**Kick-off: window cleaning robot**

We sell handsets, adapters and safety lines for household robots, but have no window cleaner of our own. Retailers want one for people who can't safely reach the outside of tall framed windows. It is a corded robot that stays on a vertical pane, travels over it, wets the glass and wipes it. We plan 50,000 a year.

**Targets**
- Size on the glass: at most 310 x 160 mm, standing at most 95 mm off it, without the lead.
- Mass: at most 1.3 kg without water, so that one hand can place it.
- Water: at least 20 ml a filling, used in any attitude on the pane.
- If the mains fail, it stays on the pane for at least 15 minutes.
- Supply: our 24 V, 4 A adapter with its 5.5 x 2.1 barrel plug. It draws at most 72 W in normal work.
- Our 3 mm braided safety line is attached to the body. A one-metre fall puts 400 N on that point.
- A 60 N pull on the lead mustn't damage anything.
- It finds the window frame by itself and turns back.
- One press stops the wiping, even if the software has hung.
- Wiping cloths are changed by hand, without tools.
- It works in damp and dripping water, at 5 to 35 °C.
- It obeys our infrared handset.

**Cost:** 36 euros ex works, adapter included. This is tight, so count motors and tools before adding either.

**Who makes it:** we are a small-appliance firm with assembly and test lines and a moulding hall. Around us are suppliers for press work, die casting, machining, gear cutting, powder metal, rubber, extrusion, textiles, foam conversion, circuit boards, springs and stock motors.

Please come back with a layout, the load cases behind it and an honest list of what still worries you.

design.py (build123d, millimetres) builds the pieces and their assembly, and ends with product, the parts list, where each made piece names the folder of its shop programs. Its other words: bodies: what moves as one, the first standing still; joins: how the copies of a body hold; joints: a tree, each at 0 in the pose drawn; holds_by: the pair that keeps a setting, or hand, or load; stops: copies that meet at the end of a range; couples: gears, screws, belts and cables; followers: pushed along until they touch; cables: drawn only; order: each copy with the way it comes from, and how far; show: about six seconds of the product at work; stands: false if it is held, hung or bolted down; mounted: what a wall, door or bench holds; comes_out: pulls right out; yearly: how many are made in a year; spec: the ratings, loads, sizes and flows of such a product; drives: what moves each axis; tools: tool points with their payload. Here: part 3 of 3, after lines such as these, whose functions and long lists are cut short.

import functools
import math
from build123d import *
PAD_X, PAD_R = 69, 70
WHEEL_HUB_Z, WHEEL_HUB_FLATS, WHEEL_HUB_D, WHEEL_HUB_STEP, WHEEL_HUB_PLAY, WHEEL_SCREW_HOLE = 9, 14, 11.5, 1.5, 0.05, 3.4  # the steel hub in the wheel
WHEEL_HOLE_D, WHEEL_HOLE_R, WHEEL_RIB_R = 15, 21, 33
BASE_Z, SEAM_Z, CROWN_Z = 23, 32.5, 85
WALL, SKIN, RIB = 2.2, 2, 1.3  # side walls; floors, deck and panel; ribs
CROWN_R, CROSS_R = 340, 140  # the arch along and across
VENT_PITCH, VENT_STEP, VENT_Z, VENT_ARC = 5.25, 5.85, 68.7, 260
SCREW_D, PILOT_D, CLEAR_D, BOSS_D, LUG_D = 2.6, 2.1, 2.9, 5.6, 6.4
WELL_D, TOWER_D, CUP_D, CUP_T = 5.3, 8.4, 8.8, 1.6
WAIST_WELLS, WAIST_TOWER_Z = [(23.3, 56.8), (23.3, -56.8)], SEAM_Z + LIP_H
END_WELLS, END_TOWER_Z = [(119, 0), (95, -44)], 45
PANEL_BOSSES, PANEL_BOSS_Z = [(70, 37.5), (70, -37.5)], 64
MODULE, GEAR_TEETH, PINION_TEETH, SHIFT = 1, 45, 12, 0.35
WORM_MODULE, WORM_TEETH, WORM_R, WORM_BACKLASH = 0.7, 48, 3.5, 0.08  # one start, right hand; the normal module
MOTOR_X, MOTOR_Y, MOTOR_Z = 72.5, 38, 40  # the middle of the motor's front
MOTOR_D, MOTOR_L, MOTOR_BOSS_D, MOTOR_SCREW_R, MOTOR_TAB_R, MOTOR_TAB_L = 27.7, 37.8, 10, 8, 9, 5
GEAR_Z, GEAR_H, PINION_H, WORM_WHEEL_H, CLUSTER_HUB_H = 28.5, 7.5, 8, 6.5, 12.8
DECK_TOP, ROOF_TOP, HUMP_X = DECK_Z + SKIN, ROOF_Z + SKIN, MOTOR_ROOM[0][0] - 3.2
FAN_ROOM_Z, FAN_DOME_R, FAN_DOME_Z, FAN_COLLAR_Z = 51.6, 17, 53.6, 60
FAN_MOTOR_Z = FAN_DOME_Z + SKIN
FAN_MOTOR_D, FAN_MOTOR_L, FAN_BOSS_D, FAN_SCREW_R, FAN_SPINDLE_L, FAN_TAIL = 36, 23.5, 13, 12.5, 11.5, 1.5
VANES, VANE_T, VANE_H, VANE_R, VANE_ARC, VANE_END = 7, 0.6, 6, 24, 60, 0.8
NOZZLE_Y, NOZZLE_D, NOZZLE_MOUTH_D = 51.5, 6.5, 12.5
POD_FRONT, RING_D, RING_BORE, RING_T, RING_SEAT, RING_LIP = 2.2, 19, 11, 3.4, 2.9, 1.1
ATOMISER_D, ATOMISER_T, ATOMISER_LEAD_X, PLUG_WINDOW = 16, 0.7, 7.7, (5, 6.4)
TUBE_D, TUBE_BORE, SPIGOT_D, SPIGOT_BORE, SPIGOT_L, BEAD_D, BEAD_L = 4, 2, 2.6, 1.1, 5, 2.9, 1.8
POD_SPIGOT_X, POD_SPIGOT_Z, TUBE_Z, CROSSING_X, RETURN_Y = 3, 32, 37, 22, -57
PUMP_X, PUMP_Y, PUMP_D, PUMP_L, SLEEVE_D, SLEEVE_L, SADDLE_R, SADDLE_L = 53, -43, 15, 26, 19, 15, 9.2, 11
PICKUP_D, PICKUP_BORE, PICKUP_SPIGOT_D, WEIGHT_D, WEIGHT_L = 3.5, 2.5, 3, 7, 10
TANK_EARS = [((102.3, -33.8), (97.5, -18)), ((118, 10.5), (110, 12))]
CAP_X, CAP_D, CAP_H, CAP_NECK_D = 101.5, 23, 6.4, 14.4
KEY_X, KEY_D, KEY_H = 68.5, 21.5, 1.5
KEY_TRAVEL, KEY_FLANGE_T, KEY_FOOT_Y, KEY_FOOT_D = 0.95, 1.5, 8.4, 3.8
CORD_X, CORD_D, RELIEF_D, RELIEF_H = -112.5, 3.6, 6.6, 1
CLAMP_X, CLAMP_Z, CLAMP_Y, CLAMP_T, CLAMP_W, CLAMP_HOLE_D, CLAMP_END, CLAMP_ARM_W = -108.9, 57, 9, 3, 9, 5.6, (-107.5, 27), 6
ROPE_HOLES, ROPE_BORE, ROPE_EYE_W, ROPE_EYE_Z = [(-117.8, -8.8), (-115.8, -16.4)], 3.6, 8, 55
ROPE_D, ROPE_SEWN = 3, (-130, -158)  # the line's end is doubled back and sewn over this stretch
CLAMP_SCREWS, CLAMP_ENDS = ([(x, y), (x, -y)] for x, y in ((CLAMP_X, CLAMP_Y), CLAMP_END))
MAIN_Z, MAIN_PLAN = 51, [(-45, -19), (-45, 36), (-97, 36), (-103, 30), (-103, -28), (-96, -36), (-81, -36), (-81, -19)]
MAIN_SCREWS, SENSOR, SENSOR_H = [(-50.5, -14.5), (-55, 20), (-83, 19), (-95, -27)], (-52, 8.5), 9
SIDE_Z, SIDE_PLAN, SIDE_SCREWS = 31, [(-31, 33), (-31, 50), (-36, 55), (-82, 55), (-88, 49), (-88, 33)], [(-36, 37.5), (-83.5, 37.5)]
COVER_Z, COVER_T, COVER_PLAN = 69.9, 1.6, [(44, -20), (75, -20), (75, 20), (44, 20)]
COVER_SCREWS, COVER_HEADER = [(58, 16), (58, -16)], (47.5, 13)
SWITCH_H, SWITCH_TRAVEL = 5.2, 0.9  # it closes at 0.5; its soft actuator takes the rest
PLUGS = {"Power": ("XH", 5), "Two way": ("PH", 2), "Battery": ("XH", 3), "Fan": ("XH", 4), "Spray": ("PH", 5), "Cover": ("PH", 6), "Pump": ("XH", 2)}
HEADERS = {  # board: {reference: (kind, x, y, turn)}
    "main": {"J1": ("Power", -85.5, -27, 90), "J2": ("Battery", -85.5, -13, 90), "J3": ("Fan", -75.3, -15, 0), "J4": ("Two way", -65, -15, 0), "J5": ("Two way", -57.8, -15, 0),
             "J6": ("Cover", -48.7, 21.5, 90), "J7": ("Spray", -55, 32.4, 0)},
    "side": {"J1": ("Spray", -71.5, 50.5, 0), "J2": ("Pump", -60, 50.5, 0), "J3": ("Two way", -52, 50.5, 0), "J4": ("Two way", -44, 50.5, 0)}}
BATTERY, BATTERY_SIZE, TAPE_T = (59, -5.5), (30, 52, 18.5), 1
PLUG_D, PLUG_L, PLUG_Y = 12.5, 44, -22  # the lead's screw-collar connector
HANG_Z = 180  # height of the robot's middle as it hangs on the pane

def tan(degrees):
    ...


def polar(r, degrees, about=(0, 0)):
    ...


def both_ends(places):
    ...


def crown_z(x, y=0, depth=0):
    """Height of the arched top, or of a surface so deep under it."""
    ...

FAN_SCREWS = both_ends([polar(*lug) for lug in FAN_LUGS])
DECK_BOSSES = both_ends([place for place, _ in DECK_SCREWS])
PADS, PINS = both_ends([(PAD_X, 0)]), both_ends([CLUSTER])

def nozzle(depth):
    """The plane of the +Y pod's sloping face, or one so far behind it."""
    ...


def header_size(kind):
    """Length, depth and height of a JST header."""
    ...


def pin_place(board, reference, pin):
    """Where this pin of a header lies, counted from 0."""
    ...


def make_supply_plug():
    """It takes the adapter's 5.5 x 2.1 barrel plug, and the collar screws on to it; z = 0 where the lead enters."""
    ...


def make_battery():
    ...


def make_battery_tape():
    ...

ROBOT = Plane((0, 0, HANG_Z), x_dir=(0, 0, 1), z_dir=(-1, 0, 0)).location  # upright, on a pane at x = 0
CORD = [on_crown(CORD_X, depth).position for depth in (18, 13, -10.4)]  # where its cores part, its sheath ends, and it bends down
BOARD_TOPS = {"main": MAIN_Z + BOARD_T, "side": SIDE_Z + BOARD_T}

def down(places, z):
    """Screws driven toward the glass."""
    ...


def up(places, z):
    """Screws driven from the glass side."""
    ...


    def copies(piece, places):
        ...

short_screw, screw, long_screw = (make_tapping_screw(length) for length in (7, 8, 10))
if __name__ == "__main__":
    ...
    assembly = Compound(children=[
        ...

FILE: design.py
        ROBOT * Pos(PLUG_D / 2 - HANG_Z, PLUG_Y, CORD[2].Z) * Rot(90, 0, 0) * make_supply_plug(),  # Supply plug-1
        ROBOT * Pos(BATTERY[0] + 1, BATTERY[1] + 4, ROOF_TOP) * make_battery_tape(),  # Battery tape-1
        ROBOT * Pos(*BATTERY, ROOF_TOP + TAPE_T) * make_battery(),  # Battery-1
        *copies(screw, down(DECK_BOSSES, DECK_TOP)),  # Deck screw
        *copies(long_screw, down(FAN_SCREWS, DECK_TOP + SKIN)),  # Fan screw
        *copies(screw, down([place for place, _ in TANK_EARS], ROOF_TOP + SKIN)),  # Tank screw
        *copies(short_screw, down(MAIN_SCREWS, BOARD_TOPS["main"]) + down(SIDE_SCREWS, BOARD_TOPS["side"]) + up(COVER_SCREWS, COVER_Z)),  # Board screw
        *copies(long_screw, up(CLAMP_SCREWS, CLAMP_Z - CLAMP_T)),  # Clamp screw
        *copies(short_screw, up(both_ends(PANEL_BOSSES), PANEL_BOSS_Z - CUP_T)),  # Panel screw
        *copies(screw, up(both_ends(WAIST_WELLS), WAIST_TOWER_Z - SKIN) + up(both_ends(END_WELLS), END_TOWER_Z - SKIN)),  # Shell screw
    ])


# The product

OUT, IN = [-1, 0, 0], [1, 0, 0]  # away from the glass, and toward it


def world(x, y, z):
    return [round(v, 3) for v in (ROBOT * Pos(x, y, z)).position]


def heading(x, y, z):
    return [round(v, 4) for v in (-z, y, x)]


def off_crown(x, way=1):
    """The way out of the arched top at x, or into it."""
    return heading(way * x / CROWN_R, 0, way * math.sqrt(1 - (x / CROWN_R) ** 2))


def named(name, *numbers):
    return [f"{name}-{n}" for n in numbers]


def made(folder, material, finish, **more):
    return {"folder": folder, "material": material, "finish": finish, **more}


def bought(name, material, finish, grams, **more):
    return {"bought": name, "material": material, "finish": finish, "grams": grams, **more}

def locking_screw(d, pitch, length, grams):
    return bought(f"pan head screw ISO 7045 M{d} x {length} with nylon locking patch", "steel", "zinc steel", grams,
                  threads=[{"male": True, "d": d, "pitch": pitch, "from": [0, 0, 0], "to": [0, 0, -length]}])


def tapped(d, pitch, radius, depth):
    """The two tapped holes in a motor's front."""
    return [{"male": False, "d": d, "pitch": pitch, "from": [x, 0, 0], "to": [x, 0, -depth]} for x in (radius, -radius)]


def put(names, way=OUT, travel=50):
    return {"put": [names] if isinstance(names, str) else names, "from": way, "travel": travel}


def laid(name, how="threaded"):
    return {"put": [name], "in_place": how}


def group(name, first, *steps):
    return {"group": name, "steps": [{"put": [first] if isinstance(first, str) else first}, *steps]}


def bearing(n, name="Bearing"):
    return [f"{name} inner ring-{n}", f"{name} outer ring-{n}"]


def drive_steps(n):
    """Builds drive n in the base. Worm and bearing are pressed on with an anvil behind the motor's shaft, the bearing with retaining compound,
    which cures before the unit goes into the case; the teeth and the pin get 2 g of synthetic grease for plastics."""
    way = 1 if n == 1 else -1
    along, across = heading(way, 0, 0), heading(0, -way, 0)
    return [
        put(bearing(2 * n - 1)),
        group(f"shaft {n}", f"Output shaft-{n}", put(f"Output gear-{n}"), put(f"Circlip-{n}"), put(bearing(2 * n))), put(f"@shaft {n}"), put(f"Wave washer-{n}"),
        group(f"motor {n}", [f"Drive motor-{n}", f"Drive motor shaft-{n}"], laid(f"Motor band-{n}", "wound"), put(f"Motor plate-{n}", along),
              put(named("Motor screw", 2 * n - 1, 2 * n), along), put(f"Worm-{n}", along), put(bearing(n, "Worm bearing"), along),
              put(f"Cluster gear-{n}", across)), put(f"@motor {n}")]  # worm and wheel go down in mesh


def pad_steps(n):
    return [
        group(f"wheel {n}", f"Wheel hub-{n}", put(f"Wheel-{n}"), put(f"Wheel seal-{n}")), put(f"@wheel {n}", IN), put(f"Wheel screw-{n}", IN),
        group(f"mop {n}", f"Mop holder-{n}", put(f"Holder film-{n}", IN), {"put": [f"Cloth-{n}"], "along": f"Mop holder-{n}"}), put(f"@mop {n}", IN)]


def pod_steps(n):
    return [
        group(f"atomiser {n}", f"Atomiser-{n}", laid(f"Atomiser ring-{n}", "opened")),
        group(f"pod {n}", f"Nozzle pod-{n}", put(f"@atomiser {n}")), put(f"@pod {n}", IN)]


def copies_in(steps):
    return [name for step in steps for name in (copies_in(step["steps"]) if "group" in step else step["put"]) if name[0] != "@"]


MAIN_PLUGS = [("Battery", 1), ("Fan", 1), ("Two way", 1), ("Two way", 2), ("Spray", 1)]
SHELL_PLUGS = [("Power", 1), ("Cover", 1)]
SIDE_PLUGS = [("Spray", 2), ("Pump", 1), ("Two way", 3), ("Two way", 4)]
VANE_COPIES = named("Impeller vane", *range(1, VANES + 1))
ORDER = [
    {"put": ["Base-1"]},
    *pod_steps(1), *pod_steps(2), put(named("Pod screw", 1, 2, 3, 4), IN),  # the discs' plugs pass the windows in the base
    put(named("Gear pin", 1, 2)), *drive_steps(1), *drive_steps(2),
    group("pump", "Pump-1", put("Pump sleeve-1", heading(1, 0, 0))), put("@pump"), laid("Far tube-1"), laid("Link tube-1"),
    group("deck", "Deck-1", put("Deck gasket-1", IN)), put("@deck"),
    put(named("Deck screw", *range(1, 9))),
    # The impeller is staked in a fixture that centres its eye on the hub's bore. It is pressed on with an anvil behind the motor's shaft,
    # and balanced there to G 6.3 by nibbling the disc's rim at an outlet; the nibbles aren't drawn
    group("impeller", "Impeller disc-1", put("Impeller hub-1", IN), put(VANE_COPIES, IN), put("Impeller shroud-1", IN)),
    group("fan", "Fan housing-1", put(["Fan motor-1", "Fan motor shaft-1"]), put(named("Fan motor screw", 1, 2), IN), put("@impeller", IN)), put("@fan"),
    put(named("Fan screw", 1, 2, 3, 4)),
    group("pickup", "Pickup tube-1", put("Pickup weight-1", heading(0, 1, 0))),
    group("tank", "Tank-1", put("@pickup"), put("Tank lid-1"), put("Vent patch-1"), put("Neck seal-1", off_crown(CAP_X)), put(["Feed tube-1", "Return tube-1"], IN)),
    put("@tank"), put(named("Tank screw", 1, 2)),  # the free ends of its tubes go on to pump and pod, which lie open
    group("side board", "Side board-1", put([f"{kind} header-{n}" for kind, n in SIDE_PLUGS])), put("@side board"), put(named("Board screw", 5, 6)),
    group("main board", "Main board-1", put([f"{kind} header-{n}" for kind, n in MAIN_PLUGS + SHELL_PLUGS]), put("Pressure sensor-1")), put("@main board"),
    put(named("Board screw", 1, 2, 3, 4)), laid("Pressure tube-1"),
    put("Battery tape-1"), put("Battery-1"),
    put([f"{kind} plug-{n}" for kind, n in MAIN_PLUGS + SIDE_PLUGS]),
    group("cover board", "Cover board-1", put(["Switch body-1", "Switch button-1"]), put("Cover connector-1")),
    group("panel", "Top panel-1", put("Key-1", IN), put("Lamp window-1", IN), put("@cover board", IN), put(named("Board screw", 7, 8), IN),
          put("Strain relief-1", off_crown(CORD_X, -1))),
    group("shell", "Shell-1", put("@panel"), put(named("Panel screw", 1, 2, 3, 4), IN), put("Cord clamp-1", IN), put(named("Clamp screw", 1, 2), IN)),
    put([f"{kind} plug-{n}" for kind, n in SHELL_PLUGS]),  # the shell stands on its side by the base; the loops of both leads reach that far
    put("@shell", OUT, 70), put(named("Shell screw", *range(1, 9)), IN),
    put("Filler cap-1", off_crown(CAP_X)), *pad_steps(1), *pad_steps(2), put("Supply plug-1")]

MOVING = {
    **{f"pad {end}": [*[f"{name}-{n}" for name in ("Cloth", "Mop holder", "Holder film", "Wheel", "Wheel hub", "Wheel seal", "Wheel screw", "Output shaft", "Output gear", "Circlip")],
                      *named("Bearing inner ring", 2 * n - 1, 2 * n)] for n, end in ((2, "B"), (1, "A"))},
    **{f"cluster {end}": [f"Cluster gear-{n}"] for n, end in ((1, "A"), (2, "B"))},
    **{f"worm {end}": [f"Worm-{n}", f"Drive motor shaft-{n}", f"Worm bearing inner ring-{n}"] for n, end in ((1, "A"), (2, "B"))},
    "fan": ["Fan motor shaft-1", "Impeller hub-1", "Impeller disc-1", "Impeller shroud-1", *VANE_COPIES],
    "key": ["Key-1"], "switch": ["Switch button-1"], "cap": ["Filler cap-1"]}


def wire(d, colour, *corners, bend=3.3):
    """A cable along these corners, with bends of so many diameters' radius."""
    points = [Vector(c) for c in corners]
    ways = [(b - a).normalized() for a, b in zip(points, points[1:])]
    through = [(points[0], ways[0])]
    for corner, a, b in zip(points[1:], ways, ways[1:]):
        lead = bend * d * tan(a.get_angle(b) / 2)
        through += [(corner - a * lead, a), (corner + b * lead, b)]
    return {"d": d, "finish": f"{colour} plastic", "through": [["body", world(*p), heading(*way)] for p, way in [*through, (points[-1], ways[-1])]]}


def from_plug(board, reference, pin, z):
    """A wire's start in its plug, and the corner above it at height z."""
    place = pin_place(board, reference, pin)
    return (*place, BOARD_TOPS[board] + header_size(HEADERS[board][reference][0])[2] + 2), (*place, z)


def safety_line(floor, hang):
    """Braided polyester that bears 80 kgf. It passes round the bridge of the shell's lug, and its end is sewn back along it."""
    y, bight = sum(y for _, y in ROPE_HOLES) / 2, ROPE_EYE_Z - ROPE_D / 2 - 0.2
    legs = [[(*hole, bight), (*hole, hang), (ROPE_SEWN[0], y + way * ROPE_D / 2, hang), (end, y + way * ROPE_D / 2, hang)]
            for hole, way, end in zip(ROPE_HOLES, (1, -1), (ROPE_SEWN[1], floor))]
    return wire(ROPE_D, "white", *legs[0][::-1], *legs[1], bend=1.2)


def harness():
    lanes, tab_x, tab_z = MAIN_Z + 14, MOTOR_X - MOTOR_L - MOTOR_TAB_L + 1.5, MOTOR_Z + 1.4
    inner, outer, low, over = MOTOR_Y - MOTOR_TAB_R, MOTOR_Y + MOTOR_TAB_R, DECK_TOP + 3, FAN_ROOM_Z + 3.2
    floor, hang = PLUG_D / 2 - HANG_Z, CORD[2].Z - 0.5
    disc = nozzle(POD_FRONT - (RING_T - RING_SEAT) / 2 + RING_LIP + ATOMISER_T).origin
    cables = [
        wire(CORD_D, "grey", CORD[1], CORD[2], (floor, 0, CORD[2].Z), (floor, PLUG_Y, CORD[2].Z)),
        safety_line(floor + CORD_D, hang),
        wire(1.2, "red", *from_plug("main", "J5", 1, lanes), (-35, -21, lanes), (26, -21, lanes), (tab_x, 0, lanes), (tab_x, inner, lanes), (tab_x, inner, tab_z)),
        wire(1.2, "black", *from_plug("main", "J5", 0, lanes), (-35, -23, lanes), (27, -23, lanes), (36, 0, lanes), (36, 36, lanes), (tab_x, outer, low + 3), (tab_x, outer, tab_z)),
        wire(1.2, "red", *from_plug("main", "J4", 1, lanes), (-tab_x, -inner, lanes), (-tab_x, -inner, tab_z)),
        wire(1.2, "black", *from_plug("main", "J4", 0, lanes), (-36, -36, lanes), (-tab_x, -outer, low + 3), (-tab_x, -outer, tab_z))]
    for k, colour in enumerate(("red", "black")):
        side = 0.5 - k
        lead_x, lead_y = ATOMISER_LEAD_X, disc.Y - 0.2 + 0.7 * side
        cables += [
            wire(0.9, colour, *from_plug("side", "J2", k, low + 3 - k), (-33, 44 + k, low + 3 - k), (-25, 33 + k, over), (20 + k, 30 + k, over), (28 + k, -30, over),
                 (PUMP_X - 8.3, PUMP_Y - side, low + 5), (PUMP_X - 8.3, PUMP_Y - side, TUBE_Z + PUMP_D / 2)),
            wire(0.6, colour, *from_plug("side", "J3", k, low + 0.5 - 0.7 * k), (-36, 46 + k, low), (-30 - k, 33, over), (-29 - k, -33, over), (-25, -39 - k, low + 4),
                 (-lead_x, -lead_y, low - 2), (-lead_x, -lead_y, disc.Z)),
            wire(0.6, colour, *from_plug("side", "J4", k, low - 1.5 - 0.7 * k), (-20, 49, low - 3 - k), (lead_x, lead_y, low - 3 - k), (lead_x, lead_y, disc.Z))]
    for k, (pin, colour) in enumerate(((0, "black"), (1, "black"), (3, "red"), (4, "red"))):  # two cores for each pole, with a service loop
        start, corner = from_plug("main", "J1", pin, lanes + 0.4)
        shift = Vector(0.6 - 1.2 * (k // 2), 0.6 - 1.2 * (k % 2), 0.6 - 1.2 * (k % 2))
        loop = (-98, -32, 58.5), (-105, -35, 51), (-109, -22, 49.5), (-112, -8, 49), (-111.5, 7, 44), (-108, 26, 44), (-106, 26, 31), (-106, 13, 31), (-106.5, 9, CORD[0].Z - 0.5), CORD[0], CORD[1]
        cables.append(wire(1.1, colour, start, corner, (corner[0] - 6, corner[1], corner[2]), *[Vector(p) + shift for p in loop]))
    for k, colour in enumerate(("red", "yellow", "black")):
        y = -24.5 + 1.5 * k
        cables.append(wire(1.2, colour, *from_plug("main", "J2", 2 - k, lanes + 3.6 - 1.4 * k), (-79 + k, y, lanes + 3.6 - 1.4 * k), (-64, y, over + 3), (BATTERY[0] - BATTERY_SIZE[0] / 2, y, over + 3)))
    for k, colour in enumerate(("red", "black", "blue", "yellow")):
        z, y = lanes + 6 - 1.4 * k, HEADERS["main"]["J3"][2]
        cables.append(wire(1.2, colour, *from_plug("main", "J3", k, z), (-math.sqrt(FAN_MOTOR_D ** 2 / 4 - y * y), y, z)))
    for k in range(5):
        start, corner = from_plug("main", "J7", k, lanes - 1.2)
        cables.append(wire(0.9, "white", start, corner, (corner[0], 39.5, corner[2]), (corner[0] - 3, 39.5, low + 8), *from_plug("side", "J1", k, low + 1)[::-1]))
    for k in range(6):  # the long way round the fan motor is their service loop: 180 in all
        z, y = COVER_Z + COVER_T + 2.1, 1.25 * (k - 2.5)
        start, corner = from_plug("main", "J6", k, z)
        cables.append(wire(0.9, "white", start, corner, (-27 + y, corner[1], z), (-27 + y, -27 + y, z), (27 - y, -27 + y, z), (27 - y, COVER_HEADER[1] + y, z),
                           (COVER_HEADER[0] - 5, COVER_HEADER[1] + y, z)))
    return cables


WHITE, GREY, LIGHT, DARK = "#f4f4f4 plastic", "#9b9da1 plastic", "#cfd0d2 plastic", "#2c2c2e plastic"
DRIVE_MOTOR = "brushed DC can motor 385 with 3 mm shaft and 0.5 end play, 24 V 14 W, 12600 rpm free, 12.7 mN m at 10500 rpm"
FAN_MOTOR = "vented brushless can motor 3625, 1500 rpm a volt, with built-in speed governor for 12 to 26 V and 2 A limit, 24 V 40 W, 20000 rpm"
TACT_SWITCH = "tactile switch KSC441J 6.2 x 6.2 x 5.2 with soft actuator, surface mount, 4 N"
# 12.7 mN m (18.3 at the bridge's limit) through 180 : 1; greased, at a friction of 0.08, the worm passes 0.536 and the spur stage 0.96. The speed is the free one.
# The level body asks 0.87 N m and the felt seal 0.1; wiping asks 0.95 at a friction of 0.52, and on glass that grips more the controller lowers the suction.
# At rest the worm and the drag of the brushes hold, and the bridge shorts the motor.
PAD_RATING = {"rated": 1.15, "peak": 1.7, "speed": 420, "brake": False}

product = {
    "name": "Twin-pad window cleaning robot with spray",
    "yearly": 50000,
    "pieces": {
        "Base": made("base", "ABS", LIGHT),
        "Shell": made("shell", "ABS", WHITE),
        "Top panel": made("top_panel", "ABS", LIGHT),
        "Deck": made("deck", "ABS", DARK),
        "Deck gasket": made("deck_gasket", "foam", "black foam"),
        "Cloth": made("cloth", "fabric", "#77787c fabric"),  # cut and sewn with an elastic hem
        "Mop holder": made("mop_holder", "ABS", GREY),
        "Holder film": made("holder_film", "PET", "clear"),
        "Wheel": made("wheel", "ABS", DARK),
        "Wheel hub": made("wheel_hub", "sintered stainless steel", "stainless steel"),
        "Wheel seal": made("wheel_seal", "felt", "dark grey felt"),
        "Output shaft": made("output_shaft", "stainless steel 303", "stainless steel"),
        "Output gear": made("output_gear", "PA6", "#e6dfc8 plastic"),
        "Cluster gear": made("cluster_gear", "acetal (POM)", "white plastic"),
        "Worm": made("worm", "brass C360", "brass"),
        "Motor plate": made("motor_plate", "galvanised steel DX51D", "zinc steel"),
        "Fan housing": made("fan_housing", "ABS", DARK),
        "Impeller disc": made("impeller_disc", "aluminium 5052-H32", "aluminium"),
        "Impeller shroud": made("impeller_shroud", "aluminium 5052-H32", "aluminium"),
        "Impeller vane": made("impeller_vane", "aluminium 5052-H32", "aluminium", set=True),
        "Impeller hub": made("impeller_hub", "brass C260", "brass", set=True),
        "Nozzle pod": made("nozzle_pod", "ABS", LIGHT),
        "Atomiser ring": made("atomiser_ring", "silicone", "white rubber"),
        "Tank": made("tank", "ABS", "#dfe6ea plastic"),
        "Tank lid": made("tank_lid", "ABS", "#dfe6ea plastic"),
        "Neck seal": made("neck_seal", "foam", "black foam"),
        "Filler cap": made("filler_cap", "silicone", "#9b9da1 rubber"),
        "Pump sleeve": made("pump_sleeve", "rubber EPDM", "black rubber"),
        "Key": made("key", "ABS", GREY),
        "Lamp window": made("lamp_window", "PC", "clear"),
        "Strain relief": made("strain_relief", "TPE", "#b4b5b8 rubber"),
        "Cord clamp": made("cord_clamp", "galvanised steel DX51D", "zinc steel"),
        "Battery tape": made("battery_tape", "foam", "black foam"),
        "Main board": made("main_board", "FR4", "green"),
        "Side board": made("side_board", "FR4", "green"),
        "Cover board": made("cover_board", "FR4", "green"),
        "Drive motor": bought(DRIVE_MOTOR, "steel", "zinc steel", 75, threads=tapped(2.5, 0.45, MOTOR_SCREW_R, 3.5)),
        "Drive motor shaft": bought(DRIVE_MOTOR, "steel", "steel", 3.9),
        "Fan motor": bought(FAN_MOTOR, "steel", "zinc steel", 118, threads=tapped(3, 0.5, FAN_SCREW_R, 4)),
        "Fan motor shaft": bought(FAN_MOTOR, "steel", "steel", 2.1),
        "Motor band": bought("self-adhesive EPDM foam tape 6 x 1", "foam", "black foam", 0.1),
        "Bearing inner ring": {"bought": "BEARING 688"},  # with rubber seals: the lower one parts the gear case from the pad's damp air
        "Bearing outer ring": {"bought": "BEARING 688"},
        "Worm bearing inner ring": {"bought": "BEARING 683"},  # it takes the worm's thrust both ways, 30 N at the peak; the armature floats in its end play
        "Worm bearing outer ring": {"bought": "BEARING 683"},
        "Wave washer": bought("wave spring washer for bearing 625, 15.6 x 12.8 x 0.2, 20 N", "spring steel", "bright steel", 0.1, flexible=True),
        "Gear pin": {"bought": "ISO2338 5x22"},
        "Circlip": bought("shaft circlip DIN 471 10 x 1, groove 9.6 x 1.1", "spring steel", "blackened spring steel", 0.43, flexible=True),
        "Pump": bought("in-line solenoid water pump 15 x 26, 24 V 3 W, with check valves", "PP", "black plastic", 18),
        "Pickup weight": bought("pick-up weight 7 x 10 with nipple for 2.5 mm bore", "stainless steel 304", "stainless steel", 2.8),
        "Pickup tube": bought("soft silicone tube 2.5 x 3.5", "silicone", "#e8ecee rubber", 0.25, tube=PICKUP_D),
        "Atomiser": bought("piezo mesh atomiser disc 16 mm, 110 kHz, 1.5 W", "stainless steel 316", "stainless steel", 0.6),
        "Vent patch": bought("self-adhesive water-repellent vent membrane 7 mm", "PET", "white plastic", 0.02),
        **{f"{name} tube": bought("silicone tube 2 x 4", "silicone", "#e8ecee rubber", grams, tube=TUBE_D)
           for name, grams in (("Feed", 0.4), ("Far", 1.3), ("Link", 1.4), ("Return", 1.3), ("Pressure", 0.5))},
        "Battery": bought("lithium polymer battery pack 4S 14.8 V 650 mAh with protection circuit, cell balancer and thermistor", "PVC", "#2f62b5 plastic", 70),
        "Pressure sensor": bought("gauge pressure sensor XGZP6859D, -10 kPa, I2C", "PA6", "black plastic", 0.3),
        "Switch body": bought(TACT_SWITCH, "PA6", "black plastic", 0.25),
        "Switch button": bought(TACT_SWITCH, "PA6", "grey plastic", 0.025),
        "Supply plug": bought("rewireable DC line socket 5.5 x 2.1 with screw collar and cord grip, 24 V 5 A", "PVC", "#b4b5b8 plastic", 7),
        "Cover connector": bought("JST GH 6-way side-entry header with plug", "PA6", "#efe9d8 plastic", 0.3),
        **{f"{kind} {part}": bought(f"JST {series} {ways}-way {part}", "PA6", "#efe9d8 plastic", 0.3) for kind, (series, ways) in PLUGS.items() for part in ("header", "plug")},
        "Wheel screw": locking_screw(3, 0.5, 8, 0.7),
        "Motor screw": locking_screw(2.5, 0.45, 4, 0.35),
        "Fan motor screw": locking_screw(3, 0.5, 5, 0.55),
        "Pod screw": bought("countersunk screw for plastics 2.2 x 6.5", "stainless steel 304", "stainless steel", 0.2,
                            threads=[{"male": True, "d": 2.2, "pitch": -0.98, "from": [0, 0, -1.1], "to": [0, 0, -6.5]}]),
        **{f"{name} screw": {"bought": f"TAPPING {SCREW_D}x{length}"}
           for name, length in (("Deck", 8), ("Fan", 10), ("Tank", 8), ("Board", 7), ("Clamp", 10), ("Panel", 7), ("Shell", 8))},
    },
    # The pads take turns to grip the glass; here pad B grips, and the body and pad A step round it
    "bodies": {**MOVING, "body": [name for name in copies_in(ORDER) if not any(name in names for names in MOVING.values())]},
    "joins": [
        *[[f"{a}-{n}", b if b[-1].isdigit() else f"{b}-{n}", how] for n in (1, 2) for a, b, how in (
            ("Gear pin", "Base-1", "press"), ("Worm", "Drive motor shaft", "press"), ("Motor band", "Drive motor", "glue"),
            ("Worm bearing inner ring", "Drive motor shaft", "press"), ("Wheel", "Wheel hub", "overmould"),
            ("Wheel seal", "Wheel", "glue"), ("Holder film", "Mop holder", "glue"), ("Mop holder", "Wheel", "snap"))],
        *[join for n in (1, 2) for join in ([f"Bearing outer ring-{2 * n - 1}", "Base-1", "press"], [f"Bearing inner ring-{2 * n}", f"Output shaft-{n}", "press"])],
        ["Deck gasket-1", "Deck-1", "glue"],
        ["Impeller hub-1", "Fan motor shaft-1", "press"], ["Impeller hub-1", "Impeller disc-1", "stake"],
        *[[vane, plate, "stake"] for vane in VANE_COPIES for plate in ("Impeller disc-1", "Impeller shroud-1")],
        ["Tank lid-1", "Tank-1", "weld"], ["Vent patch-1", "Tank lid-1", "glue"],
        *[[f"{tube} tube-1", f"{spigot}-1", "press"] for tube, ends in (
            ("Pickup", ("Pickup weight", "Tank")), ("Feed", ("Tank", "Pump")), ("Far", ("Pump", "Base")), ("Link", ("Base",)), ("Return", ("Base", "Tank")),
            ("Pressure", ("Deck", "Pressure sensor"))) for spigot in ends],
        ["Battery tape-1", "Deck-1", "glue"], ["Battery-1", "Battery tape-1", "glue"],
        *[[f"{kind} header-{n}", board, "solder"] for board, plugs in (("Main board-1", MAIN_PLUGS + SHELL_PLUGS), ("Side board-1", SIDE_PLUGS)) for kind, n in plugs],
        *[[f"{kind} plug-{n}", f"{kind} header-{n}", "press"] for kind, n in MAIN_PLUGS + SHELL_PLUGS + SIDE_PLUGS],  # friction locks, which part by hand
        ["Pressure sensor-1", "Main board-1", "solder"], ["Switch body-1", "Cover board-1", "solder"], ["Cover connector-1", "Cover board-1", "solder"]],
    "joints": [
        {"name": "pad B", "type": "hinge", "on": "pad B", "moves": "body", "at": world(-PAD_X, 0, GEAR_Z), "axis": IN},
        {"name": "pad A", "type": "hinge", "on": "body", "moves": "pad A", "at": world(PAD_X, 0, GEAR_Z), "axis": OUT},
        {"name": "fan", "type": "hinge", "on": "body", "moves": "fan", "at": world(0, 0, FAN_MOTOR_Z), "axis": OUT},  # it is driven forward only
        *[{"name": f"cluster {end}", "type": "hinge", "on": "body", "moves": f"cluster {end}", "at": world(*pin, GEAR_Z), "axis": OUT} for end, pin in zip("AB", PINS)],
        *[{"name": f"worm {end}", "type": "hinge", "on": "body", "moves": f"worm {end}", "at": world(way * MOTOR_X, way * MOTOR_Y, MOTOR_Z), "axis": heading(way, 0, 0)}
          for end, way in (("A", 1), ("B", -1))],
        {"name": "key", "type": "slide", "on": "body", "moves": "key", "at": world(KEY_X, 0, crown_z(KEY_X)), "axis": IN, "range": [0, KEY_TRAVEL]},
        {"name": "switch", "type": "slide", "on": "body", "moves": "switch", "at": world(KEY_X, 0, COVER_Z + COVER_T + SWITCH_H), "axis": IN, "range": [0, SWITCH_TRAVEL]},
        {"name": "cap", "type": "slide", "on": "body", "moves": "cap", "at": world(CAP_X, 0, crown_z(CAP_X)), "axis": off_crown(CAP_X), "range": [0, 12],
         "comes_out": True, "holds_by": ["Filler cap-1", "Tank lid-1"]}],
    "stops": [{"joint": "key", "at": 0, "between": ["Key-1", "Top panel-1"]}, {"joint": "key", "at": KEY_TRAVEL, "between": ["Key-1", "Cover board-1"]},
              {"joint": "cap", "at": 0, "between": ["Filler cap-1", "Tank lid-1"]}],
    "followers": [{"joint": "switch", "between": ["Switch button-1", "Key-1"], "toward": -1}],
    "couples": [couple for n, end in ((1, "A"), (2, "B")) for couple in (
        {"follows": f"cluster {end}", "drive": f"pad {end}", "ratio": -GEAR_TEETH / PINION_TEETH, "between": [f"Cluster gear-{n}", f"Output gear-{n}"]},
        {"follows": f"worm {end}", "drive": f"cluster {end}", "ratio": WORM_TEETH, "between": [f"Worm-{n}", f"Cluster gear-{n}"]})],
    "drives": [
        {"joint": "pad A", "by": ["Drive motor-1", "Drive motor shaft-1"], **PAD_RATING},
        {"joint": "pad B", "by": ["Drive motor-2", "Drive motor shaft-2"], **PAD_RATING},
        {"joint": "fan", "by": ["Fan motor-1", "Fan motor shaft-1"], "rated": 0.015, "peak": 0.03, "speed": 120000, "brake": False}],  # the peak is for running up, inside its 2 A
    "tools": [{"on": "Cloth-1", "at": world(PAD_X, 0, 0), "payload_kg": 0.032}],  # the water, which lies in the tank over this pad
    # Rails
    #   +24V: a 24 V 4 A adapter's lead at J1, on two contacts a pole, through the slow 5 A fuse F1; it feeds VM through a diode.
    #     In work the robot draws 2.8 A: fan 1.7, wiping pad 0.65, slow pivot pad 0.2, spray 0.19, logic 0.03.
    #     At a frame the spray stops, and fan, logic and both bridges at their limit take 3.93 A. The charger is off while the pads turn.
    #   VBAT: the 4S pack at J2, 14.8 V, 2 A. A BQ24650 charges it at 0.27 A to 16.76 V, watches its thermistor, and stops when it is full.
    #     A latched MOSFET and a diode join it to VM. The latch holds through a reset; it is opened when the robot is switched off, and the pack then gives 40 uA.
    #     When the lead fails, pads and spray stop, and the fan, which is wound for the pack's voltage, holds on at 17000 rpm (2000 Pa, 41 N, 25 W) for 20 minutes.
    #   VM: 24 V (14 V on the pack), 4 A.   +3V3: step-down converter from VM, 0.3 A.
    # Loads and inputs
    #   Fan motor: built-in governor, 1.7 A (1.8 on the pack), on VM with PWM and tacho; J3, four wires.
    #   Drive motors B and A: a DRV8870 bridge each, 0.8 A at the rated torque, limited to 1.1 A, current read at its shunt; J4 and J5, two wires each.
    #   Pump (0.13 A), far and near atomiser: a MOSFET each on the side board, at its J2, J3 and J4; J7 feeds that board by five wires.
    #     The pump's plug is of the larger series, so that no disc's lead fits its 24 V socket.
    #   Key, lamp and infrared receiver: cover board, six wires to J6. The key itself sets a flip-flop on the main board, which through
    #     four diodes holds all inputs of both bridges high, so that they short the motors; the controller then stops the spray, and the fan holds on.
    #     The controller drives each of these inputs through 4.7 kOhm, so that a line which it holds low still gives way to the flip-flop: 3.3 - 0.7 = 2.6 V, and the bridge needs 1.5 V.
    #     Only a rising edge from the controller, given when the user starts the pads again, clears the flip-flop. Held for 3 seconds, the key switches the robot off.
    #   Pressure sensor, gyro, radio and buzzer: on the main board.
    "cables": harness(),
    "order": ORDER,
    "show": [
        {"move": {"key": KEY_TRAVEL}, "seconds": 0.3}, {"move": {"key": 0, "fan": 720}, "seconds": 0.5},
        {"move": {"pad B": 28, "pad A": 300, "fan": 2880}, "seconds": 1.5},
        {"move": {"pad B": -28, "pad A": -300, "fan": 6480}, "seconds": 2.4},
        {"move": {"pad B": 0, "pad A": 0, "fan": 8640}, "seconds": 1.5}],
    "stands": False,
    "mounted": ["Cloth-2"],  # suction holds it to the pane, with 57 N on the two pads together
    "spec": {
        "size": [CROWN_Z, 2 * PAD_R, 2 * (PAD_X + PAD_R)],  # without the lead and its socket
        "grams": 1100,
        "volts": 24, "watts": 72,
        "loads": [
            # A fall of one metre on the safety line. The robot has then left the pane: its own inertia takes this, not the pad
            {"on": "Shell-1", "newtons": 400, "way": heading(-1, 0, 0), "at": world(*ROPE_HOLES[0], crown_z(*ROPE_HOLES[0], SKIN))},
            {"on": "Cord clamp-1", "newtons": 60, "way": OUT, "at": world(CLAMP_X, 0, CLAMP_Z - CLAMP_T)}],  # a pull on the lead
        "flows": [
            *[{"of": "air", "bar": 0.028, "in": world(*polar(WHEEL_HOLE_R, 30, pad), WHEEL_HUB_Z + 2), "out": world(0, 28, VENT_Z - VENT_STEP), "bore": 3} for pad in PADS],
            *[{"of": "water", "bar": 0.2, "in": world(CAP_X - 5, 0, ROOF_TOP + 8), "out": world(0, way * NOZZLE_Y, nozzle(1).origin.Z), "bore": 1} for way in (1, -1)]]},
}
